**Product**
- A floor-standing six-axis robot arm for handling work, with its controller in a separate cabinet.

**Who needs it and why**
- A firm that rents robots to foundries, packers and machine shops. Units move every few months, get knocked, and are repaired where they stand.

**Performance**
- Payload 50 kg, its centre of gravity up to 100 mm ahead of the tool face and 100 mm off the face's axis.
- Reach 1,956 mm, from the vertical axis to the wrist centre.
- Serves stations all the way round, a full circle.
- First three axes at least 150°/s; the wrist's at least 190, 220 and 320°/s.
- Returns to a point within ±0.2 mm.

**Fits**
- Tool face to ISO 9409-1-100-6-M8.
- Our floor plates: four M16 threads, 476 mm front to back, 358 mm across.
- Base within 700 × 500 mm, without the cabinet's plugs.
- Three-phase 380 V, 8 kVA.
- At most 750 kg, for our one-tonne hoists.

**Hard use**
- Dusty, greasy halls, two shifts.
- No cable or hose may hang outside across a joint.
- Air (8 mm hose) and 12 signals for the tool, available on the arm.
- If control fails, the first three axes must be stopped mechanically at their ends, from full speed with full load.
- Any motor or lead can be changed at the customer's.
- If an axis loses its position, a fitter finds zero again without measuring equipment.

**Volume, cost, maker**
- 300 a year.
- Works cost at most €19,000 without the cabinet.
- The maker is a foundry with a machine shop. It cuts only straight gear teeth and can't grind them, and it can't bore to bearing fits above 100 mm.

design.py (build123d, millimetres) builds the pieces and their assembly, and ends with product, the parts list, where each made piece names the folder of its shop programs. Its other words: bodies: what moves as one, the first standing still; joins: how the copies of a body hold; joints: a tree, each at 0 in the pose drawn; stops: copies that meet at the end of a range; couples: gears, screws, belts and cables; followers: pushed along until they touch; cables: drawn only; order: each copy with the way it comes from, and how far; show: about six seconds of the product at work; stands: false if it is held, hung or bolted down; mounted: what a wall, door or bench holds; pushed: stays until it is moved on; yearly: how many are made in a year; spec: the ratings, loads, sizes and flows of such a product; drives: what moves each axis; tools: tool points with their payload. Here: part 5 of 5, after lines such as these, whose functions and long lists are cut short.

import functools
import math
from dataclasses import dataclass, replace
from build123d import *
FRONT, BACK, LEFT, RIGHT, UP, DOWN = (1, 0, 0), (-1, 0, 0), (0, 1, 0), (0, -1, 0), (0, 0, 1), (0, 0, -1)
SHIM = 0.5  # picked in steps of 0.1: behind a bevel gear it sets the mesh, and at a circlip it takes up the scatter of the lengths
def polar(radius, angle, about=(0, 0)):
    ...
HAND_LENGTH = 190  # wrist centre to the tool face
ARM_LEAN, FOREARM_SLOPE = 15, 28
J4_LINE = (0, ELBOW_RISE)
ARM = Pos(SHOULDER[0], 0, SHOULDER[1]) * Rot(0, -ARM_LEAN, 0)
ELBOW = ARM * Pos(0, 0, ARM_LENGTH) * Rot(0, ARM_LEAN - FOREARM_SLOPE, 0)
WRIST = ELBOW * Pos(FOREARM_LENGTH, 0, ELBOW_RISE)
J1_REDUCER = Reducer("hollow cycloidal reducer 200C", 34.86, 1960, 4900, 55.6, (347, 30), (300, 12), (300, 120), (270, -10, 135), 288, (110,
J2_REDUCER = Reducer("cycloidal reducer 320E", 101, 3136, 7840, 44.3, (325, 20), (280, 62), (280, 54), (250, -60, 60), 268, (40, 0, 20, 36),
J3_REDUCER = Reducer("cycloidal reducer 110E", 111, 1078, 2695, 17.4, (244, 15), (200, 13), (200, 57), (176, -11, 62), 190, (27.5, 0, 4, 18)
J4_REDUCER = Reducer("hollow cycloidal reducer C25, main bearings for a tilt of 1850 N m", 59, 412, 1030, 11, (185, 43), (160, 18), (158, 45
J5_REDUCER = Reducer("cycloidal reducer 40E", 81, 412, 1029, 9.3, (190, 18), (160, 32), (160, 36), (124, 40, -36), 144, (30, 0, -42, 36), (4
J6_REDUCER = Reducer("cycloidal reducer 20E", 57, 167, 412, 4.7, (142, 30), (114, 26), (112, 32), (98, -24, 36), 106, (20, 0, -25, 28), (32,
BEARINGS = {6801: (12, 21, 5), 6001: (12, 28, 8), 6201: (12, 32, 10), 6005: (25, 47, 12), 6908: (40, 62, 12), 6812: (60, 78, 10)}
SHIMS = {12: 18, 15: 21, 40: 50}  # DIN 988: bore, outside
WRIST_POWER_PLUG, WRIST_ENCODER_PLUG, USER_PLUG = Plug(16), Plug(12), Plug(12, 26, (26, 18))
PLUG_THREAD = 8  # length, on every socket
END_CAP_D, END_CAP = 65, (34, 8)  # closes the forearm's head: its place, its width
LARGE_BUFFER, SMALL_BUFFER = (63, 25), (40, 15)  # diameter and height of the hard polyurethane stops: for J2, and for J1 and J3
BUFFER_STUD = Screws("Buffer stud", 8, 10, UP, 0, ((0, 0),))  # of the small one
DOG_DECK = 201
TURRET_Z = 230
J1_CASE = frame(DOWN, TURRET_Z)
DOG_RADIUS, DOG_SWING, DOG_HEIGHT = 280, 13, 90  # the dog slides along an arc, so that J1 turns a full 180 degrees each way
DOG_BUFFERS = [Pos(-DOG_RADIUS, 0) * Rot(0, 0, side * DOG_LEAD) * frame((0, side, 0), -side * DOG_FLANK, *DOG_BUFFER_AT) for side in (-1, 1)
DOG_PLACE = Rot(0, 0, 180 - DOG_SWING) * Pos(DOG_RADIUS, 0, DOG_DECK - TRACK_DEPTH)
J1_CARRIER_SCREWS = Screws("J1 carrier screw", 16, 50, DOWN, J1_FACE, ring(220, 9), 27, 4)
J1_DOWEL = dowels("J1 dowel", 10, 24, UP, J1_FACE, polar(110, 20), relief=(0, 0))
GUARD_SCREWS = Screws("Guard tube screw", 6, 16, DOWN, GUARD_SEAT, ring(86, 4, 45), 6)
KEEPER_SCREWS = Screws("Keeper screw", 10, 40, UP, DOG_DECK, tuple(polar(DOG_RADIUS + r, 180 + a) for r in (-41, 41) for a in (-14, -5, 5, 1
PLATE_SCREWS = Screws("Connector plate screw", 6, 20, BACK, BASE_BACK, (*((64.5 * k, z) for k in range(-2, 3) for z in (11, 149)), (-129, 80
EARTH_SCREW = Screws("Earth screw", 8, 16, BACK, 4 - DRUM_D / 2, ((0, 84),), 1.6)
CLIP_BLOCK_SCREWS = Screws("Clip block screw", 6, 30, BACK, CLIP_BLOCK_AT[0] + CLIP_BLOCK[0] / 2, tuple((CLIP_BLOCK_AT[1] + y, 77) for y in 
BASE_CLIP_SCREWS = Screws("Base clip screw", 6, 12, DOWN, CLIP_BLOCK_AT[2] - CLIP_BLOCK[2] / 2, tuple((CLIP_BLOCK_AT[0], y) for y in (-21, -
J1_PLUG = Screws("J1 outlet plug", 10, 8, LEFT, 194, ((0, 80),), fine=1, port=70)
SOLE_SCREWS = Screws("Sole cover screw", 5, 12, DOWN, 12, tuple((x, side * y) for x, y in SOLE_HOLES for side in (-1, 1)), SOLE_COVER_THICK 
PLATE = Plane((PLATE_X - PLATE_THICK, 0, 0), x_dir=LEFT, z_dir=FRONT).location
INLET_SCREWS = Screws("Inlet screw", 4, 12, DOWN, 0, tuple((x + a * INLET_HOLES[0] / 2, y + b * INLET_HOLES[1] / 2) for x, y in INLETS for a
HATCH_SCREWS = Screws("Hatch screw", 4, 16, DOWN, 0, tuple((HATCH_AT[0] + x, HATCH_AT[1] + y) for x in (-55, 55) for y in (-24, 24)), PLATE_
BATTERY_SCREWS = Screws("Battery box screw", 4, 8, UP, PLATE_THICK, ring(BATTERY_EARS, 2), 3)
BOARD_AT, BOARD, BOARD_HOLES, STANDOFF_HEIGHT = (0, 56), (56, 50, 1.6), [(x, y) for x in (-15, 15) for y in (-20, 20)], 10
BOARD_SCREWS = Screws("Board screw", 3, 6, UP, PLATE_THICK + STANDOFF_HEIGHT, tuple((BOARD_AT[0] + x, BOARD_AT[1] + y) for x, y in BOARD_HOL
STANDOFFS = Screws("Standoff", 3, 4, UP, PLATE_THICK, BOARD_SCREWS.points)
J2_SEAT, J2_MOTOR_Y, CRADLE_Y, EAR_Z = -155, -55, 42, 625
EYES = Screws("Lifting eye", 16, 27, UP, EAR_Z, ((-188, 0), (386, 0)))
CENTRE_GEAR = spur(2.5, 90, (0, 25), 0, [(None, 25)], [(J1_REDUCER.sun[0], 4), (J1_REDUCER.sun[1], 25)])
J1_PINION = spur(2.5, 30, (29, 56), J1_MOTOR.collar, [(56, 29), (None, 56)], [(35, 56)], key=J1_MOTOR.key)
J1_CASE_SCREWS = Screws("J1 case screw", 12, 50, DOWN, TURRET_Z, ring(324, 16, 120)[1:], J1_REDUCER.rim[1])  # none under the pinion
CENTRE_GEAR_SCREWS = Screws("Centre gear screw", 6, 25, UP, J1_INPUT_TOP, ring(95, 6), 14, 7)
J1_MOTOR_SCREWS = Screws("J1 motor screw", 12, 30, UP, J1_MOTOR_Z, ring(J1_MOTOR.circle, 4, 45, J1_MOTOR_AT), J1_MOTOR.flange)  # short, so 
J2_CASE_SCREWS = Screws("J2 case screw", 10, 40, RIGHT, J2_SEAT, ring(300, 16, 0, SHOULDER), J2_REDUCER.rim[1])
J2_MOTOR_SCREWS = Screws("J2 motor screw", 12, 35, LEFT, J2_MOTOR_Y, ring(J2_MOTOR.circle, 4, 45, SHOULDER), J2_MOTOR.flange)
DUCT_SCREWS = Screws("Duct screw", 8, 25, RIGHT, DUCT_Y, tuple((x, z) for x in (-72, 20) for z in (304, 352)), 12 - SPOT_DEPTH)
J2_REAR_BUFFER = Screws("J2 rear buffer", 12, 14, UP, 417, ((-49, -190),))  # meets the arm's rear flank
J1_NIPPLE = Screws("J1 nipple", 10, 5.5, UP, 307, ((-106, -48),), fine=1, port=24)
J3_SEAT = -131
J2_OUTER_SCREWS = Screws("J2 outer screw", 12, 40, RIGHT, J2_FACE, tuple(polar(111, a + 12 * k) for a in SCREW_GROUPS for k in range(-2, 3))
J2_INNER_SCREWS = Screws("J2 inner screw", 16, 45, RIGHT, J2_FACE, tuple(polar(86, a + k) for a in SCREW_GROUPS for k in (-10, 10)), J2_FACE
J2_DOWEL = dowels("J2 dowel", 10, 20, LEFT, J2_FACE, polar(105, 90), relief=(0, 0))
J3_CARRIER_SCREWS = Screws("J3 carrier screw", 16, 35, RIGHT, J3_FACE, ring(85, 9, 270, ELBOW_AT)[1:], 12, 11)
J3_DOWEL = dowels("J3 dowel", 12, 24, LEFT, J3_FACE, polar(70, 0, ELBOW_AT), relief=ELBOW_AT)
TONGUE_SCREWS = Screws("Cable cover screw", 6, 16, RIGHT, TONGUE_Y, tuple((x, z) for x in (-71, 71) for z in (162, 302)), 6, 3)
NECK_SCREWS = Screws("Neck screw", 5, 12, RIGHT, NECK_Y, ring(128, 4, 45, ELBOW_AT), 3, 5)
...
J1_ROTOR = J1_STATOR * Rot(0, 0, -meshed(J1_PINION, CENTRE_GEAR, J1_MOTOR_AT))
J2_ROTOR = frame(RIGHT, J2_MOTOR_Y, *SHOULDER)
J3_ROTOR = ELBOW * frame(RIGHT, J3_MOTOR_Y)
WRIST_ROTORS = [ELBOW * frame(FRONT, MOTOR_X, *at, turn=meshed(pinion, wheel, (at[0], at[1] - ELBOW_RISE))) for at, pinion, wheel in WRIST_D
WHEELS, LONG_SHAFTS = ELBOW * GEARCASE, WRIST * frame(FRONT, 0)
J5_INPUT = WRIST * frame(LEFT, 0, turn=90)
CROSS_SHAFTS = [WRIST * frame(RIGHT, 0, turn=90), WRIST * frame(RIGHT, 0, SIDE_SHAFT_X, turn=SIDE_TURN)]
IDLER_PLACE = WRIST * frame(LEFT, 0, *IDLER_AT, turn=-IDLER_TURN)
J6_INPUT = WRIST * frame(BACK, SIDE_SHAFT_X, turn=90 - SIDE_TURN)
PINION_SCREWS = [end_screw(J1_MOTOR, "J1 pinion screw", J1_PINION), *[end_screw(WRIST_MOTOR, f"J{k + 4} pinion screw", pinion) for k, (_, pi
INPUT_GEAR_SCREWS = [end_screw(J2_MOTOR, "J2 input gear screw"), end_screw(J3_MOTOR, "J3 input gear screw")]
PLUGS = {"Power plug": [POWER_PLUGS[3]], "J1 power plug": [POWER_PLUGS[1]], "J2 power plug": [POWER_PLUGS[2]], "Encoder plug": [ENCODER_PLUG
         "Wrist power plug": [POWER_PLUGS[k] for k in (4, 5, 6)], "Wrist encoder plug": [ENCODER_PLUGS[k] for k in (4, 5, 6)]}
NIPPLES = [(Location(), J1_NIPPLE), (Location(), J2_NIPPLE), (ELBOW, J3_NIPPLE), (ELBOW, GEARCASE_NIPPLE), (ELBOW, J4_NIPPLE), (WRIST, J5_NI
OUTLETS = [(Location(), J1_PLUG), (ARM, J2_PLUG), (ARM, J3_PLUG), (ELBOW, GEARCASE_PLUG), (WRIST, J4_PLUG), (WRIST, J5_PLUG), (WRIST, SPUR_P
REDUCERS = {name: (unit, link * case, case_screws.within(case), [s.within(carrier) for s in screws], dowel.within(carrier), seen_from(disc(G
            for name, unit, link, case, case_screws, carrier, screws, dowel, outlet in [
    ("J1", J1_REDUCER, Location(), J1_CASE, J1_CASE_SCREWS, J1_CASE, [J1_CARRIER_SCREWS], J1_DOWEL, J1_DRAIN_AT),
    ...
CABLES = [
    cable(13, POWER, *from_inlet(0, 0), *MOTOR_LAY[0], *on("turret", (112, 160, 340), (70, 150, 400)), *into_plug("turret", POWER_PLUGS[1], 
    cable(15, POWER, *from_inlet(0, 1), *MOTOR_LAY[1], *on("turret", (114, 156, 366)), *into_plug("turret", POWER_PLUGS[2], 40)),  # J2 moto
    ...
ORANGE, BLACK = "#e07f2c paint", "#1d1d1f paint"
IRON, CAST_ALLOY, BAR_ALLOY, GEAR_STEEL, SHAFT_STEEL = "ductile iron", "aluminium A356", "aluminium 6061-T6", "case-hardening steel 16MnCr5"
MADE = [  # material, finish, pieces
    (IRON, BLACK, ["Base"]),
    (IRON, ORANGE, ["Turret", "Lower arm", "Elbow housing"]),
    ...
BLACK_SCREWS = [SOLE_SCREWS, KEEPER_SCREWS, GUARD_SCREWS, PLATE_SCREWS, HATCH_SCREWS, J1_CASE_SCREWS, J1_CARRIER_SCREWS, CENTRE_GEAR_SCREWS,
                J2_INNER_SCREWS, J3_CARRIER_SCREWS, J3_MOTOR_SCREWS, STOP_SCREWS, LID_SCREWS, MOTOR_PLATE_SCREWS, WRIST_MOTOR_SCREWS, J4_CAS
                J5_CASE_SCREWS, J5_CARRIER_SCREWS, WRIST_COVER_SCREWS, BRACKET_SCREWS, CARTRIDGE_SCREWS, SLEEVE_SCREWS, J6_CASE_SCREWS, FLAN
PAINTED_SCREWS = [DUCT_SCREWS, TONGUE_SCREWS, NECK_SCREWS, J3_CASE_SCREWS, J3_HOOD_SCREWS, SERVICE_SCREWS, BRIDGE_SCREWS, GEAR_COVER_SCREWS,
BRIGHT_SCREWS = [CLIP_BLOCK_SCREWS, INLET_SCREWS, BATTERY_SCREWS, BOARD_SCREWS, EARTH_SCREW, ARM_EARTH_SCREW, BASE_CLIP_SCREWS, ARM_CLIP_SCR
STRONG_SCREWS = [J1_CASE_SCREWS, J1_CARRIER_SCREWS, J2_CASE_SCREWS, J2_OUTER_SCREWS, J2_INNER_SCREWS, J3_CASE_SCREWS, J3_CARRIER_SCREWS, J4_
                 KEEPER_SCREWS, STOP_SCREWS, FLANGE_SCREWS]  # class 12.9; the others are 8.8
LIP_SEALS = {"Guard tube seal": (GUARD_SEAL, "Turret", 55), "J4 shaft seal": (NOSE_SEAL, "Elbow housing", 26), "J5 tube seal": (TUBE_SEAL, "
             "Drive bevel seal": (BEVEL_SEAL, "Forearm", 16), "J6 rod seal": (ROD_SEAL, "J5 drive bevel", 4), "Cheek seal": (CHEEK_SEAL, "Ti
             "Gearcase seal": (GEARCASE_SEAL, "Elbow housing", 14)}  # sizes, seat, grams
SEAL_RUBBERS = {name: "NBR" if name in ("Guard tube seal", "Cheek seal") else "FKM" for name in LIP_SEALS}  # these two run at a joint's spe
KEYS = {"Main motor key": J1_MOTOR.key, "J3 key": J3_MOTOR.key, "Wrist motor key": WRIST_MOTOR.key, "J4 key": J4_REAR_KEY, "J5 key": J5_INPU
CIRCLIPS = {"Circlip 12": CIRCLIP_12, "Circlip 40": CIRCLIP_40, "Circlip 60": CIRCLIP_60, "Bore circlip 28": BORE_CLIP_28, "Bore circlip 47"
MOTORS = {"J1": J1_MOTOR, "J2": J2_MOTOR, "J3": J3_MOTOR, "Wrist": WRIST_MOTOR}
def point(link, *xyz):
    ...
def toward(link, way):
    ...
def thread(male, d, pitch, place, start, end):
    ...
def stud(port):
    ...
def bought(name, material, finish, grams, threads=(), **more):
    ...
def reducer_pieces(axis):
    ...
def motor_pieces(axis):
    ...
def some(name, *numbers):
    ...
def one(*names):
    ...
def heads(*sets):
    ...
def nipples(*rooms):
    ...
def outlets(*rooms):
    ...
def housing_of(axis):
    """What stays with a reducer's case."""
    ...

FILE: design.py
def carrier_of(axis):
    """What stays with a reducer's carrier."""
    return [*one(f"{axis} reducer carrier"), *(some(f"{axis} input bearing", 1, 2) if REDUCERS[axis][0].input_bearing else [])]


def frame_of(axis, k=1):
    """What stays with a motor's stator."""
    return [f"{axis} motor {part}-{k}" for part in ("stator", "seal", "winding", "brake", "encoder", "encoder board")]


def inner(number, *numbers):
    return some(f"Bearing {number} inner ring", *numbers)


def outer(number, *numbers):
    return some(f"Bearing {number} outer ring", *numbers)


def bearing(number, k=1):
    return [*inner(number, k), *outer(number, k)]


def hinge(name, on, moves, link, at, way, limits=None):
    return {"name": name, "type": "hinge", "on": on, "moves": moves, "at": point(link, *at), "axis": toward(link, way), **({"range": limits} if limits else {})}


def spindle(name, on, place):
    """A rotor or shaft that turns all round about its own z."""
    return hinge(name, on, name, place, (0, 0, 0), UP)


def couple(follows, drive, ratio, *between, **more):
    return {"follows": follows, "drive": drive, "ratio": ratio, "between": list(between), **more}


def put(copies, way=None, travel=60, link=Location()):
    return {"put": [copies] if isinstance(copies, str) else copies, **({"from": toward(link, way), "travel": travel} if way else {})}


def drive_in(screws, link=Location(), extra=10):
    return put(screws.copies, screws.way, screws.length + screws.sink + extra, link)


def fit_nipple(room, travel=30):
    link, port = NIPPLES[room - 1]
    return put(nipples(room), port.way, travel, link)


def fit_outlet(room):
    link, port = OUTLETS[room - 1]
    return put(outlets(room), port.way, 30, link)


def aside(name, *stages):
    return {"group": name, "steps": list(stages)}


def reducer_aside(axis, *stages):
    unit, place, *_ = REDUCERS[axis]
    built_in = [f"{axis} reducer input-1"] if unit.input_bearing else []
    return aside(f"{axis} reducer", put([*housing_of(axis), *carrier_of(axis), *built_in]), put(f"{axis} O-ring-1", DOWN, unit.spigot[1] + 10, place), *stages)


def motor_aside(name, axis, k, place, key, screw, *gearing):
    return aside(name, put([*frame_of(axis, k), f"{axis} motor rotor-{k}"]), put(key, FRONT, 20, place), *[put(copy, UP, 100, place) for copy in gearing], drive_in(screw, place, 160))


def cross_shaft_aside(name, housing, k):
    place = CROSS_SHAFTS[k - 1]
    shaft = aside(f"bevel shaft {k}", put(f"Bevel shaft-{k}"), *[put(copies, DOWN, 80, place) for copies in (f"Shim 12-{k + 2}", bearing(6001, 2 * k), f"Bearing spacer-{k}")])
    return aside(name, put(housing), put(bearing(6001, 2 * k + 1), DOWN, 20, place), shaft, put(f"@bevel shaft {k}", UP, 90, place))


product = {
    "name": "Six-axis industrial robot, 50 kg",
    "yearly": 300,
    "pieces": {
        **{name: {"folder": name.lower().replace(" ", "_"), "material": material, "finish": finish} for material, finish, names in MADE for name in names},
        **{s.name: {"bought": f"ISO4762 M{s.size}x{s.length:g}" + " 12.9" * (s in STRONG_SCREWS), "finish": finish}
           for finish, sets in (("blackened steel", BLACK_SCREWS), (ORANGE, PAINTED_SCREWS), ("zinc steel", BRIGHT_SCREWS)) for s in sets},
        MOTOR_PLATE_DOWEL.name: {"bought": f"ISO2338 {MOTOR_PLATE_DOWEL.size}x{MOTOR_PLATE_DOWEL.length}"},
        **{pin.name: bought(f"hardened diamond locating pin {pin.size} x {pin.length}, shank p6, head e7", "bearing steel", "ground steel", grams)
           for pin, grams in ((J1_DOWEL, 11), (J2_DOWEL, 9), (J3_DOWEL, 16), (J4_DOWEL, 4.7), (J5_DOWEL, 4.7), (J6_DOWEL, 2), (MOTOR_PLATE_DIAMOND, 2.6))},
        **{name: piece for axis in REDUCERS for name, piece in reducer_pieces(axis).items()},
        **{name: piece for axis in MOTORS for name, piece in motor_pieces(axis).items()},
        **{f"Bearing {number} {side} ring": bought("sealed ball bearing {}-2RS C3, {} x {} x {}".format(number, *BEARINGS[number]), "bearing steel", "ground steel", share * grams)
           for number, grams in ((6801, 6), (6001, 22), (6201, 37), (6005, 80), (6908, 108), (6812, 108)) for side, share in (("inner", 0.4), ("outer", 0.6))},
        **{f"Needle bearing {part}": bought("sealed drawn cup needle bearing HK1214-2RS, {} x {} x {}".format(*NEEDLE_BEARING), "bearing steel", "bright steel", grams) for part, grams in (("cup", 4.5), ("needles", 2))},
        **{f"Shim {bore}": bought(f"shim ring DIN 988, {bore} x {d} x {SHIM}", "spring steel", "bright steel", 0.006 * (d ** 2 - bore ** 2) * SHIM) for bore, d in SHIMS.items()},
        **{name: bought("rotary shaft seal {} x {} x {}, type A, {}".format(*sizes, SEAL_RUBBERS[name].lower()), f"rubber {SEAL_RUBBERS[name]}", "black rubber", grams)
           for name, (sizes, _, grams) in LIP_SEALS.items()},
        **{name: bought(f"parallel key DIN6885 A {k.width} x {k.height} x {k.length}, steel C45", SHAFT_STEEL, "bright steel", 0.0074 * k.width * k.height * k.length) for name, k in KEYS.items()},
        **{name: bought(f"{'shaft circlip DIN 471' if c.d > c.groove else 'bore circlip DIN 472'} {c.d} x {c.thick}, groove {c.groove} x {c.slot}", "spring steel", "blackened spring steel",
                        0.02 * c.d * c.band * c.thick, flexible=True) for name, c in CIRCLIPS.items()},
        "Set screw M5": {"bought": "ISO4026 M5x6"},
        "Set screw M4": {"bought": "ISO4026 M4x5"},
        "Bulkhead nut": {"bought": "ISO4035 M12x1.5"},
        "Cable gland": bought("slit push-in multi-hole cable gland for a 50 mm hole, grips cables of 15, 13, 6 and 6", "rubber EPDM", "black rubber", 36),
        "Harness clip": bought("rubber-lined cable clip DIN 3016, 30 x 15, for M6", "steel", "black rubber", 16),
        "Earth washer": {"bought": "ISO7089 M8"},
        "Bearing retainer": bought("hexagon set screw with dog point DIN 561 M8 x 12", "steel", "blackened steel", 7, [thread(True, RETAINERS[0].size, RETAINERS[0].pitch, Location(), 0, DOG_POINT[1] - RETAINERS[0].length)]),
        "End cap": bought(f"sealing end cap {END_CAP_D} x {END_CAP[1]}, steel in nbr", "rubber NBR", "black rubber", 32),
        "Lifting eye": bought("eye bolt DIN580 M16, 700 kg, steel C15E, zinc-plated", "forged steel C15E", "zinc steel", 273, stud(EYES)),
        **{f"{axis} buffer": bought("stop buffer {} x {} on a steel plate with M{} stud, polyurethane 95 Shore A".format(*sizes, screw.size), "polyurethane", f"{colour} plastic", grams, stud(screw))
           for axis, sizes, screw, colour, grams in (("J1", SMALL_BUFFER, BUFFER_STUD, "#d9782a", 45), ("J2", LARGE_BUFFER, J2_REAR_BUFFER, "#d9782a", 170), ("J3", SMALL_BUFFER, BUFFER_STUD, "#e0b458", 45))},
        "Grease nipple": bought("straight cone grease nipple M10x1 to DIN 71412", "zinc steel", "zinc steel", 6.1, stud(J1_NIPPLE)),
        "Outlet plug": bought("screw plug DIN908 M10x1, steel, hexagon socket 5", "mild steel S235", "blackened steel", 7.3, stud(J1_PLUG)),
        "Air inlet": bought("push-in bulkhead union for 8 mm hose, M12x1.5, long, with sealing ring", "brass", "black plastic", 26, stud(AIR_INLET)),
        "Air outlet": bought("push-in bulkhead union for 8 mm hose, M12x1.5, with sealing ring", "brass", "black plastic", 22, stud(AIR_OUTLET)),
        "User socket": bought("panel feed-through socket M12, 12 pins, 30 V 1.5 A, for M16x1.5", "brass", "black plastic", 25,
                              [*stud(USER_SOCKET), thread(True, USER_PLUG.thread, 1, Pos(0, 0, -USER_SOCKET.length), 0, -PLUG_THREAD)]),
        "User plug": bought("angled signal plug M12, 12 pins, A-coded, 30 V 1.5 A", "zinc", BLACK, 25, [thread(False, USER_PLUG.thread, 1, Location(), 0, PLUG_THREAD + 1)]),
        "Power connector": bought("modular bulkhead connector, size 16B, 690 V: two modules of 3 x 40 A + 4 x 10 A, one of 2 x 70 A, one of 70 A + 4 x 16 A, and earth; keyed, IP65", "aluminium", "grey paint", 250),
        "Wrist power connector": bought("modular bulkhead connector, size 16B, 690 V: three modules of 3 x 40 A + 4 x 10 A, a blank, and earth; keyed, IP65", "aluminium", "grey paint", 250),
        "Signal connector": bought("modular bulkhead connector, size 16B, 50 V: three modules of two screened inserts 8 x 2 A, one of 12 x 10 A; keyed, IP65", "aluminium", "grey paint", 250),
        "Inlet gasket": bought("flange gasket for a size 16B bulkhead housing, nbr", "rubber NBR", "black rubber", 5),
        **{name: bought(words, "zinc", BLACK, grams, [thread(False, PLUGS[name][0][1].thread, 1, Location(), 0, PLUG_THREAD + 1)]) for name, words, grams in [
            ("Power plug", "angled motor plug M23, 6 pins, keyed, 630 V 30 A", 95),
            *[(f"{axis} power plug", f"angled motor plug M40, 6 pins, keyed for {axis}, 630 V 70 A", 330) for axis in ("J1", "J2")],
            ("Encoder plug", "angled encoder plug M17, 9 pins, keyed, 60 V 3 A", 55), ("Wrist power plug", "straight motor plug M16, 6 pins, keyed, 630 V 16 A", 40),
            ("Wrist encoder plug", "straight encoder plug M12, 8 pins, A-coded, 30 V 2 A", 25)]},
        "Battery box": bought("battery holder 1 x D, with leads and plug", "ABS", "black plastic", 24),
        "Cell": bought("primary cell ER34615, size D, 3.6 V 19 Ah", "steel", "#6a3fa0 plastic", 105),
        "Standoff": bought("hexagon standoff M3 x 10, male-female, 4 mm stud, brass", "brass", "brass", 2,
                           [*stud(STANDOFFS), thread(False, STANDOFFS.size, STANDOFFS.pitch, Location(), STANDOFF_HEIGHT, STANDOFF_HEIGHT - 6)]),
    },
    "bodies": {
        "base": one("Base"),
        "stop dog": ["Stop dog-1", *some("J1 buffer", 1, 2)],
        "turret": [*one("Turret", "Guard tube seal", "Shoulder duct", "Cable gland", "J1 power plug", "J2 power plug", "J1 O-ring", "J2 O-ring"), *housing_of("J1"), *housing_of("J2"), *frame_of("J1"), *frame_of("J2"),
                   *heads(J1_CASE_SCREWS, J1_MOTOR_SCREWS, J2_CASE_SCREWS, J2_MOTOR_SCREWS, DUCT_SCREWS, EYES),
                   *some("J2 buffer", 1, 2), *some("Harness grommet", 1, 2), *some("Encoder plug", 1, 2), *nipples(1, 2)],
        "lower arm": [*one("Lower arm", "Cable cover", "Cable neck"), *carrier_of("J2"), *carrier_of("J3"), "Harness clip-2", "Earth washer-2", *outlets(2, 3),
                      *heads(ARM_CLIP_SCREW, ARM_EARTH_SCREW, J2_OUTER_SCREWS, J2_INNER_SCREWS, J2_DOWEL, TONGUE_SCREWS, NECK_SCREWS, J3_CARRIER_SCREWS, J3_DOWEL)],
        "elbow": [*one("Elbow housing", "J3 hood", "Service plate", "User socket", "User plug", "Stop block", "Elbow bridge", "Bridge lid", "Motor plate", "Rear hood", "J3 O-ring", "J4 O-ring", "J4 shaft seal", "Gearcase seal"),
                  *housing_of("J3"), *housing_of("J4"), *frame_of("J3"), *frame_of("Wrist", 1), *frame_of("Wrist", 2), *frame_of("Wrist", 3), *outer(6908, 1),
                  *heads(J3_CASE_SCREWS, J3_MOTOR_SCREWS, J3_HOOD_SCREWS, SERVICE_SCREWS, STOP_SCREWS, BRIDGE_SCREWS, LID_SCREWS, MOTOR_PLATE_SCREWS, *MOTOR_PLATE_DOWELS, WRIST_MOTOR_SCREWS, *REAR_HOOD_SCREWS, J4_CASE_SCREWS),
                  *BRIDGE_CLIP_SCREW.copies, "Harness clip-3", "Air outlet-1", "Power plug-1", "Encoder plug-3", *some("J3 buffer", 1, 2),
                  *some("Wrist power plug", 1, 2, 3), *some("Wrist encoder plug", 1, 2, 3), *nipples(3, 4, 5), *outlets(4)],
        "forearm": [*one("Forearm", "End cap", "Cartridge", "Circlip 60", "Bore circlip 47", "J5 tube seal", "Drive bevel seal"), *carrier_of("J4"), *carrier_of("J5"),
                    *outer(6908, 2), *outer(6005, 2), *outer(6001, 2, 3), *inner(6812, 1), *some("Washer plate", 1, 2, 3, 4), *some("Bearing retainer", 1, 2), *nipples(6), *outlets(5, 6),
                    *heads(J4_CARRIER_SCREWS, J4_DOWEL, J5_CARRIER_SCREWS, J5_DOWEL, CARTRIDGE_SCREWS)],
        "hand": [*one("Tilting housing", "Wrist cover", "Gear cover", "Bearing sleeve", "Idler pin", "Cheek seal", "J5 O-ring", "J6 O-ring"), *housing_of("J5"), *housing_of("J6"),
                 *outer(6812, 1), *outer(6001, 4, 5), *inner(6001, 6), "Circlip 12-3", *nipples(7, 8), *outlets(7),
                 *heads(J5_CASE_SCREWS, WRIST_COVER_SCREWS, BRACKET_SCREWS, SLEEVE_SCREWS, GEAR_COVER_SCREWS, J6_CASE_SCREWS)],
        "flange": ["Tool flange-1", *carrier_of("J6"), *outlets(8), *heads(FLANGE_SCREWS, J6_DOWEL)],
        "J1 input": [*one("J1 reducer input", "Centre gear"), *CENTRE_GEAR_SCREWS.copies],
        "J1 rotor": one("J1 motor rotor", "Main motor key", "J1 pinion", "Large end washer", "J1 pinion screw"),
        "J2 rotor": [*one("J2 motor rotor", "J2 reducer input", "J2 input gear screw"), "Main motor key-2"],
        "J3 rotor": one("J3 motor rotor", "J3 reducer input", "J3 input gear screw", "J3 key"),
        **{f"J{k + 3} rotor": [f"Wrist motor rotor-{k}", f"Wrist motor key-{k}", f"Small end washer-{k}", *one(f"J{k + 3} pinion", f"J{k + 3} pinion screw")] for k in (1, 2, 3)},
        "J4 shaft": [*one("J4 shaft", "J4 wheel", "J4 reducer input"), *some("J4 key", 1, 2), "Set screw M5-4", "Shim 40-2", "Circlip 40-2", *inner(6908, 1), *outer(6005, 1)],
        "J5 shaft": [*one("J5 tube", "J5 front tube", "Steady sleeve", "J5 wheel", "J5 key", "J5 drive bevel", "Set screw M5", "Shim 40", "Circlip 40", "J6 rod seal", "Needle bearing cup"),
                     "Set screw M5-3", *outer(6001, 1), *inner(6005, 1, 2), *inner(6908, 2), *outer(6201, 1), *outer(6801, 1, 2)],
        "J5 input": [*one("J5 reducer input", "J5 bevel", "Shim 15"), "J5 key-2", "Set screw M5-2"],
        "J6 shaft": [*one("J6 rod", "J6 wheel", "J6 bevel", "Set screw M4", "Needle bearing needles"), *some("Shim 12", 1, 7), *some("J6 key", 1, 2), *some("Circlip 12", 4, 5, 6),
                     *inner(6001, 1), *inner(6201, 1), *inner(6801, 1, 2)],
        "cross shaft": [*one("Bevel shaft", "Bearing spacer", "Side gear", "Circlip 12"), "J6 key-3", *some("Shim 12", 3, 5), *inner(6001, 2, 3)],
        "idler": [*one("Idler gear", "Bore circlip 28"), *outer(6001, 6)],
        "side shaft": ["Bevel shaft-2", "Bearing spacer-2", "Side gear-2", "Circlip 12-2", "J6 key-4", *some("Shim 12", 4, 6), *inner(6001, 4, 5)],
        "J6 input": ["J6 reducer input-1", "J6 bevel-2", "J6 key-5", "Set screw M4-2", "Shim 12-2"],
    },
    # Every screw takes thread locker, and the flat joints of the grease rooms take liquid sealant; neither is listed
    # One ring of each bearing is pressed, by its own face; the other slides into its place, five of them with medium-strength retaining compound
    "joins": [
        *[[ring_, seat, "press"] for rings, seat in [
            (outer(6001, 1), "J5 wheel-1"), (inner(6001, 2), "Bevel shaft-1"), (outer(6001, 3), "Cartridge-1"), (inner(6001, 4), "Bevel shaft-2"), (outer(6001, 5), "Bearing sleeve-1"), (outer(6001, 6), "Idler gear-1"),
            (inner(6908, 1), "J4 shaft-1"), (inner(6908, 2), "J5 drive bevel-1"), (outer(6005, 1), "J4 wheel-1"), (outer(6005, 2), "Forearm-1"),
            (inner(6201, 1), "J6 rod-1"), (outer(6801, 1), "Steady sleeve-1"), (outer(6801, 2), "J5 drive bevel-1"), (one("Needle bearing cup"), "J5 tube-1"), (outer(6812, 1), "Tilting housing-1")] for ring_ in rings],
        [*outer(6908, 1), "Elbow housing-1", "glue"], [*outer(6201, 1), "J5 drive bevel-1", "glue"], [*inner(6812, 1), "Cartridge-1", "glue"],
        [*inner(6001, 3), "Bevel shaft-1", "glue"], [*inner(6001, 5), "Bevel shaft-2", "glue"],
        ["J5 tube-1", "Steady sleeve-1", "press"], ["J5 front tube-1", "Steady sleeve-1", "press"], ["J5 front tube-1", "J5 drive bevel-1", "press"],
        *[[pin, f"{seat}-1", "press"] for pins, seat in ((J1_DOWEL, "Base"), (J2_DOWEL, "Lower arm"), (J3_DOWEL, "Lower arm"), (J4_DOWEL, "Forearm"), (J5_DOWEL, "Forearm"),
                                                        (J6_DOWEL, "Tool flange"), (MOTOR_PLATE_DOWEL, "Elbow housing"), (MOTOR_PLATE_DIAMOND, "Elbow housing")) for pin in pins.copies],
        *[[*one(name, seat), "press"] for name, (_, seat, _) in LIP_SEALS.items()],
        ["Cable gland-1", "Turret-1", "press"], ["End cap-1", "Forearm-1", "press"], ["Idler pin-1", "Tilting housing-1", "press"], ["Cell-1", "Battery box-1", "snap"],
    ],

    # The controller ends each axis's range. Within two degrees beyond either end J1, J2 and J3 meet buffers, and the hand the forearm.
    "joints": [
        hinge("J1", "base", "turret", Location(), (0, 0, TURRET_Z), UP, [-180, 180]),
        hinge("J2", "turret", "lower arm", ARM, (0, J2_SEAT, 0), LEFT, [ARM_LEAN - 90, ARM_LEAN + 120]),
        hinge("J3", "lower arm", "elbow", ELBOW, (0, J3_SEAT, 0), LEFT, [-165, 95]),
        hinge("J4", "elbow", "forearm", ELBOW, (J4_SEAT, *J4_LINE), FRONT, [-360, 360]),
        hinge("J5", "forearm", "hand", WRIST, (0, 0, 0), LEFT, [-J5_SWING, J5_SWING]),
        hinge("J6", "hand", "flange", WRIST, (J6_SEAT, 0, 0), FRONT, [-360, 360]),
        hinge("stop dog", "base", "stop dog", Location(), (0, 0, DOG_DECK), UP, [0, 2 * DOG_SWING]),
        spindle("J1 input", "turret", J1_CASE), spindle("J1 rotor", "turret", J1_ROTOR), spindle("J2 rotor", "turret", J2_ROTOR), spindle("J3 rotor", "elbow", J3_ROTOR),
        *[spindle(f"J{k + 4} rotor", "elbow", place) for k, place in enumerate(WRIST_ROTORS)],
        spindle("J4 shaft", "elbow", WHEELS), spindle("J5 shaft", "forearm", LONG_SHAFTS), spindle("J6 shaft", "forearm", LONG_SHAFTS),
        spindle("J5 input", "hand", J5_INPUT), spindle("cross shaft", "forearm", CROSS_SHAFTS[0]),
        spindle("idler", "hand", IDLER_PLACE), spindle("side shaft", "hand", CROSS_SHAFTS[1]), spindle("J6 input", "hand", J6_INPUT),
    ],
    "stops": [{"joint": "stop dog", "at": end, "between": one("Stop dog", "Base")} for end in (0, 2 * DOG_SWING)],
    "followers": [{"joint": "stop dog", "between": [buffer, "Turret-1"], "pushed": True} for buffer in some("J1 buffer", 1, 2)],
    # The wrist is a differential: the J5 motor also turns with J4, and the J6 motor with J4 and J5, which the controller adds in.
    "couples": [
        *[couple(follows, axis, ratio, *one(f"{axis} reducer input", f"{axis} reducer carrier"), unit=True) for follows, axis, ratio in [
            ("J1 input", "J1", -J1_REDUCER.ratio), ("J2 rotor", "J2", -J2_REDUCER.ratio), ("J3 rotor", "J3", J3_REDUCER.ratio),
            ("J4 shaft", "J4", -J4_REDUCER.ratio), ("J5 input", "J5", -J5_REDUCER.ratio), ("J6 input", "J6", J6_REDUCER.ratio)]],
        couple("J1 rotor", "J1 input", -CENTRE_GEAR.teeth / J1_PINION.teeth, *one("J1 pinion", "Centre gear")),
        *[couple(f"J{k + 4} rotor", f"J{k + 4} shaft", -wheel.teeth / pinion.teeth, *one(f"J{k + 4} pinion", f"J{k + 4} wheel")) for k, (_, pinion, wheel) in enumerate(WRIST_DRIVES)],
        couple("J5 shaft", "J5 input", 1 / J5_REDUCER.ratio - 1, *one("J5 drive bevel", "J5 bevel")),  # one to one, less the hand's own turn
        couple("side shaft", "J6 input", -1, "Bevel shaft-2", "J6 bevel-2"),
        couple("idler", "side shaft", SIDE_GEAR.teeth / IDLER.teeth, "Idler gear-1", "Side gear-2"),
        couple("cross shaft", "idler", IDLER.teeth / SIDE_GEAR.teeth, *one("Side gear", "Idler gear")),
        couple("J6 shaft", "cross shaft", -1, *one("J6 bevel", "Bevel shaft")),
    ],
    "drives": [{"joint": axis, "by": [f"{motor} motor stator-{k}", f"{motor} motor rotor-{k}"], "rated": rated, "peak": peak, "speed": speed, "brake": True, **more}
               for axis, motor, k, rated, peak, speed, more in [
                   ("J1", "J1", 1, J1_REDUCER.rated, J1_REDUCER.peak, 171, {}), ("J2", "J2", 1, J2_REDUCER.rated, J2_REDUCER.peak, 171, {}),
                   # from here on the motors set the rating: what they give through the gearing at 80 per cent
                   ("J3", "J3", 1, 1065, J3_REDUCER.peak, 171, {}),
                   ("J4", "Wrist", 1, 270, 810, 215, {}), ("J5", "Wrist", 2, 213, 640, 251, {"with": "J4"}), ("J6", "Wrist", 3, 154, J6_REDUCER.peak, 365, {"with": "J5"})]],
    "tools": [{"on": "Tool flange-1", "at": point(WRIST, HAND_LENGTH, 0, 0), "payload_kg": 50}],
    # Supply, all from the cabinet through the three connectors on the base:
    #   380 V three-phase from drives 1 to 6: J1 13 A (32 peak), J2 26 A (53 peak), J3 7.5 A (19 peak), J4 to J6 2.5 A each (7.5 peak)
    #     one screened power cable with earth to each motor: J1 2.5 mm2, J2 4 mm2, J3 1 mm2, J4 to J6 0.5 mm2
    #     each ends in a 40 A module of its own, J2's in two of 70 A, with its brake's contacts. Motor plugs: J1 and J2 70 A, J3 30 A, J4 to J6 16 A
    #   24 V, 5 A from the cabinet's brake outputs: a pair in each power cable releases that motor's spring brake
    #   5 V, 0.2 A from each drive's encoder input: one encoder cable to each motor, with the thermistor's reading in its data
    #   3.6 V, under 1 mA from the cell through the battery board's fuse and diode to a tail of each encoder cable: keeps the turn counts
    #   24 V, 1.5 A user signals and one air hose to the J3 hood
    # Earth: base and lower arm each have a lead and a screw of their own; turret and elbow are earthed through their motors.
    # The stop buttons on cabinet and pendant open the drives' contactors and the brake supply on two channels, so that every brake falls in.
    "cables": CABLES,
    "order": [
        aside("turret", put("Turret-1"), put("Guard tube seal-1", DOWN, 90),
              reducer_aside("J1", put("Centre gear-1", UP, 30), drive_in(CENTRE_GEAR_SCREWS)), put("@J1 reducer", DOWN, 80), drive_in(J1_CASE_SCREWS)),
        put("Base-1"), drive_in(J1_DOWEL), fit_outlet(1), put("Stop dog-1", UP), put("Dog keeper-1", UP, 80), drive_in(KEEPER_SCREWS),
        *[put(f"J1 buffer-{k + 1}", UP, 20, DOG_PLACE * place) for k, place in enumerate(DOG_BUFFERS)],
        put("@turret", UP, 200), drive_in(J1_CARRIER_SCREWS), put("Guard tube-1", DOWN, 320), drive_in(GUARD_SCREWS),
        fit_nipple(1), fit_nipple(2, 120), put("J2 buffer-1", UP, 30), put("J2 buffer-2", FRONT, 30), drive_in(EYES),
        motor_aside("J1 motor", "J1", 1, J1_ROTOR, "Main motor key-1", PINION_SCREWS[0], *one("J1 pinion", "Large end washer")), put("@J1 motor", UP, 450), drive_in(J1_MOTOR_SCREWS, extra=240),
        reducer_aside("J2"), put("@J2 reducer", RIGHT, 220), drive_in(J2_CASE_SCREWS),
        aside("lower arm", put("Lower arm-1"), drive_in(J2_DOWEL, ARM), drive_in(J3_DOWEL, ARM), fit_outlet(2), fit_outlet(3)), put("@lower arm", RIGHT, 200),
        drive_in(J2_OUTER_SCREWS, ARM), drive_in(J2_INNER_SCREWS, ARM),
        motor_aside("J2 motor", "J2", 1, J2_ROTOR, "Main motor key-2", INPUT_GEAR_SCREWS[0], "J2 reducer input-1"), put("@J2 motor", LEFT, 300), drive_in(J2_MOTOR_SCREWS, extra=320),
        aside("elbow", put("Elbow housing-1"), *[drive_in(pin, ELBOW) for pin in MOTOR_PLATE_DOWELS], reducer_aside("J3"),
              put("@J3 reducer", RIGHT, 160), drive_in(J3_CASE_SCREWS, ELBOW), fit_nipple(3),
              aside("stop", put("Stop block-1"), *[put(f"J3 buffer-{k + 1}", UP, 30, ELBOW * STOP_PLACE * place) for k, place in enumerate(J3_BUFFERS)]), put("@stop", RIGHT), drive_in(STOP_SCREWS, ELBOW)),
        put("@elbow", LEFT, 150), drive_in(J3_CARRIER_SCREWS, ARM, 50),
        motor_aside("J3 motor", "J3", 1, J3_ROTOR, "J3 key-1", INPUT_GEAR_SCREWS[1], "J3 reducer input-1"),
        put("@J3 motor", LEFT, 280), drive_in(J3_MOTOR_SCREWS, ELBOW, 220),
        aside("J4 shaft", put("J4 shaft-1"), put(bearing(6908), DOWN, 50, WHEELS), put("J4 key-1", FRONT, 20, WHEELS),
              aside("J4 wheel", put("J4 wheel-1"), put(bearing(6005), DOWN, 30, WHEELS)), put("@J4 wheel", DOWN, 50, WHEELS), put("Set screw M5-4", LEFT, 20, WHEELS)),
        put("Gearcase seal-1", BACK, 130, ELBOW), put("@J4 shaft", BACK, 380, ELBOW), put("J4 shaft seal-1", FRONT, 60, ELBOW), put("J4 key-2", FRONT, 20, WHEELS),
        reducer_aside("J4"), put("@J4 reducer", FRONT, 60, ELBOW), drive_in(J4_CASE_SCREWS, ELBOW), put("Shim 40-2", FRONT, 30, ELBOW), put("Circlip 40-2", FRONT, 30, ELBOW), fit_nipple(5),
        aside("forearm", put("Forearm-1"), put("J5 tube seal-1", BACK, 40, WRIST), put(bearing(6005, 2), BACK, 30, WRIST), put("Bore circlip 47-1", BACK, 20, WRIST),
              put("Drive bevel seal-1", FRONT, 140, WRIST), drive_in(J4_DOWEL, WRIST), fit_outlet(5), fit_nipple(6), fit_outlet(6)), put("@forearm", FRONT, 60, WRIST),
        *[put(f"Washer plate-{k + 1}", FRONT, 40, WRIST * place) for k, place in enumerate(WASHER_PLATES)],
        *[{"put": J4_CARRIER_SCREWS.copies[3 * k:3 * k + 3], "path": [toward(WRIST, (J4_CARRIER_SCREWS.length + 5, 0, 0)), toward(WRIST, (0, *polar(150, angle)))]} for k, angle in enumerate(POCKET_ANGLES)],
        aside("long shafts",
              aside("J5 tubes", put("Steady sleeve-1"), put(bearing(6801), FRONT, 50, WRIST), put("J5 tube-1", BACK, 50, WRIST), put("J5 front tube-1", FRONT, 50, WRIST),
                    put(one("Needle bearing cup", "Needle bearing needles"), BACK, 50, WRIST)),
              put("J5 drive bevel-1"), put("Shim 40-1", BACK, 90, WRIST), put(bearing(6908, 2), BACK, 90, WRIST), put("Circlip 40-1", BACK, 80, WRIST), put(bearing(6801, 2), BACK, 50, WRIST),
              put("@J5 tubes", BACK, 60, WRIST), put("Set screw M5-1", UP, 20, WRIST), put("J6 rod seal-1", FRONT, 40, WRIST),
              aside("J6 rod", put("J6 rod-1"), put("Circlip 12-6", FRONT, 40, WRIST), put(bearing(6201), FRONT, 40, WRIST), put("Shim 12-1", FRONT, 30, WRIST),
                    put("J6 key-1", FRONT, 20, LONG_SHAFTS), put("J6 bevel-1", FRONT, 30, WRIST), put("Set screw M4-1", UP, 20, WRIST)),
              put("@J6 rod", FRONT, 1100, WRIST)),
        put("@long shafts", FRONT, 1200, WRIST), *[put(f"Bearing retainer-{k + 1}", s.way, 30, WRIST) for k, s in enumerate(RETAINERS)], put("End cap-1", FRONT, 40, WRIST),
        put("J5 key-1", BACK, 60, ELBOW), aside("J5 wheel", put("J5 wheel-1"), put(bearing(6001), BACK, 20, ELBOW)), put("@J5 wheel", BACK, 80, ELBOW), put("Set screw M5-3", UP, 120, ELBOW),
        put("Circlip 12-5", BACK, 40, ELBOW), put("Shim 12-7", BACK, 40, ELBOW), put("J6 key-2", BACK, 30, ELBOW), put("J6 wheel-1", BACK, 60, ELBOW), put("Circlip 12-4", BACK, 20, ELBOW), fit_nipple(4),
        put("Motor plate-1", BACK, 60, ELBOW), drive_in(MOTOR_PLATE_SCREWS, ELBOW), fit_outlet(4),
        *[stage for k in (1, 2, 3) for stage in (
            motor_aside(f"J{k + 3} motor", "Wrist", k, WRIST_ROTORS[k - 1], f"Wrist motor key-{k}", PINION_SCREWS[k], f"J{k + 3} pinion-1", f"Small end washer-{k}"),
            put(f"@J{k + 3} motor", BACK, 300, ELBOW))],
        drive_in(WRIST_MOTOR_SCREWS, ELBOW, 140),
        aside("hand", put("Tilting housing-1"), put("Idler pin-1", LEFT, 30), put("Cheek seal-1", LEFT, 60), fit_nipple(8)), put("@hand", FRONT, 200, WRIST), drive_in(J5_DOWEL, WRIST, 70),
        cross_shaft_aside("cartridge", "Cartridge-1", 1), put("@cartridge", LEFT, 80), drive_in(CARTRIDGE_SCREWS, WRIST), put(bearing(6812), LEFT, 50), put("Circlip 60-1", LEFT, 40),
        reducer_aside("J5", put("Shim 15-1", UP, 30, J5_INPUT), put("J5 key-2", FRONT, 20, J5_INPUT), put("J5 bevel-1", UP, 30, J5_INPUT), put("Set screw M5-2", LEFT, 30, J5_INPUT)),
        put("@J5 reducer", RIGHT, 110), drive_in(J5_CARRIER_SCREWS, WRIST), drive_in(J5_CASE_SCREWS, WRIST),
        put("Wrist cover-1", RIGHT, 40), drive_in(WRIST_COVER_SCREWS, WRIST), drive_in(BRACKET_SCREWS, WRIST),
        cross_shaft_aside("side shaft", "Bearing sleeve-1", 2), put("@side shaft", LEFT, 80), drive_in(SLEEVE_SCREWS, WRIST),
        put(some("Shim 12", 5, 6), LEFT, 30), *[put(f"J6 key-{k + 3}", FRONT, 12, place) for k, place in enumerate(CROSS_SHAFTS)], put(some("Side gear", 1, 2), LEFT, 30),
        aside("idler", put("Idler gear-1"), put(bearing(6001, 6), LEFT, 20), put("Bore circlip 28-1", LEFT, 20)), put("@idler", LEFT, 30), put(some("Circlip 12", 1, 2, 3), LEFT, 20),
        put("Gear cover-1", LEFT, 40), drive_in(GEAR_COVER_SCREWS, WRIST), fit_nipple(7), fit_outlet(7),
        reducer_aside("J6", put("Shim 12-2", UP, 30, J6_INPUT), put("J6 key-5", FRONT, 20, J6_INPUT), put("J6 bevel-2", UP, 30, J6_INPUT), put("Set screw M4-2", LEFT, 30, J6_INPUT)),
        put("@J6 reducer", FRONT, 60, WRIST), drive_in(J6_CASE_SCREWS, WRIST),
        aside("tool flange", put("Tool flange-1"), drive_in(J6_DOWEL, WRIST), fit_outlet(8)), put("@tool flange", FRONT, 30, WRIST), drive_in(FLANGE_SCREWS, WRIST),
        *[put(f"{name}-{k + 1}", UP, 12, place) for name, sockets in PLUGS.items() for k, (place, _) in enumerate(sockets)], put("Cable gland-1", LEFT, 30),
        aside("base clips", put("Clip block-1"), put(some("Harness clip", 1, 4), DOWN, 40), drive_in(BASE_CLIP_SCREWS)),
        put("@base clips", BACK, 180), drive_in(CLIP_BLOCK_SCREWS, extra=140),
        put("Sole gasket-1", DOWN), put("Sole cover-1", DOWN), drive_in(SOLE_SCREWS),  # the base stands on an open stand, and J1's bows have been laid from below
        put("Harness clip-2", RIGHT), drive_in(ARM_CLIP_SCREW, ARM), put("Earth washer-2", RIGHT), drive_in(ARM_EARTH_SCREW, ARM), put("Harness grommet-1", RIGHT), put("Harness grommet-2", RIGHT),
        put("Cable cover-1", RIGHT), drive_in(TONGUE_SCREWS, ARM), put("Shoulder duct-1", RIGHT), drive_in(DUCT_SCREWS),
        put("Cable neck-1", RIGHT), drive_in(NECK_SCREWS, ARM), put("Elbow bridge-1", RIGHT, 260), drive_in(BRIDGE_SCREWS, ELBOW),
        put("Harness clip-3", RIGHT), drive_in(BRIDGE_CLIP_SCREW, ELBOW * BRIDGE_PLACE), put("Bridge lid-1", RIGHT), drive_in(LID_SCREWS, ELBOW * BRIDGE_PLACE),
        put("J3 hood-1", LEFT, 240), drive_in(J3_HOOD_SCREWS, ELBOW),
        aside("service plate", put("Service plate-1"), put(one("User socket", "Air outlet"), FRONT, 30, ELBOW), put("User plug-1", BACK, 12, ELBOW)),
        put("@service plate", FRONT, 60, ELBOW), drive_in(SERVICE_SCREWS, ELBOW),
        put("Rear hood-1", BACK, 220, ELBOW), *[drive_in(s, ELBOW) for s in REAR_HOOD_SCREWS],
        aside("connector plate", put("Connector plate-1"), put("Air inlet-1", BACK, 30), put("Bulkhead nut-1", FRONT, 20),
              put(some("Inlet gasket", 1, 2, 3), BACK, 20), put(one("Power connector", "Signal connector", "Wrist power connector"), BACK, 30),
              drive_in(INLET_SCREWS, PLATE), drive_in(STANDOFFS, PLATE), put("Battery board-1", FRONT, 20), drive_in(BOARD_SCREWS, PLATE)),
        put("Earth washer-1", BACK, 160), drive_in(EARTH_SCREW, extra=160), put("Gasket-1", BACK, 20), put("@connector plate", BACK), drive_in(PLATE_SCREWS),
        aside("hatch", put("Battery hatch-1"), put("Battery box-1", FRONT, 20), drive_in(BATTERY_SCREWS, PLATE), put("Cell-1", FRONT, 40)),
        put("Hatch gasket-1", BACK, 20), put("@hatch", BACK), drive_in(HATCH_SCREWS, PLATE),
    ],
    "show": [
        {"move": {"J1": -50, "J2": 55, "J3": 5, "J4": 0, "J5": 58, "J6": -50}, "seconds": 1.3},
        {"move": {"J1": -50, "J2": 25, "J3": 5, "J4": 0, "J5": 88, "J6": -50}, "seconds": 0.7},
        {"move": {"J1": 60, "J2": 25, "J3": 5, "J4": 0, "J5": 88, "J6": 150}, "seconds": 1.2},
        {"move": {"J1": 60, "J2": 60, "J3": -10, "J4": 0, "J5": 68, "J6": 150}, "seconds": 0.8},
        {"move": {"J1": 10, "J2": 20, "J3": 10, "J4": 120, "J5": -60, "J6": 0}, "seconds": 1.2},
        {"move": {"J1": 0, "J2": 0, "J3": 0, "J4": 0, "J5": 0, "J6": 0}, "seconds": 1},
    ],
    "stands": False,
    "mounted": ["Base-1"],
    "spec": {"grams": 600000, "volts": 380, "watts": 8000, "mates": [["Tool flange-1", "PCD 100"]]},  # the mass is an estimate
}
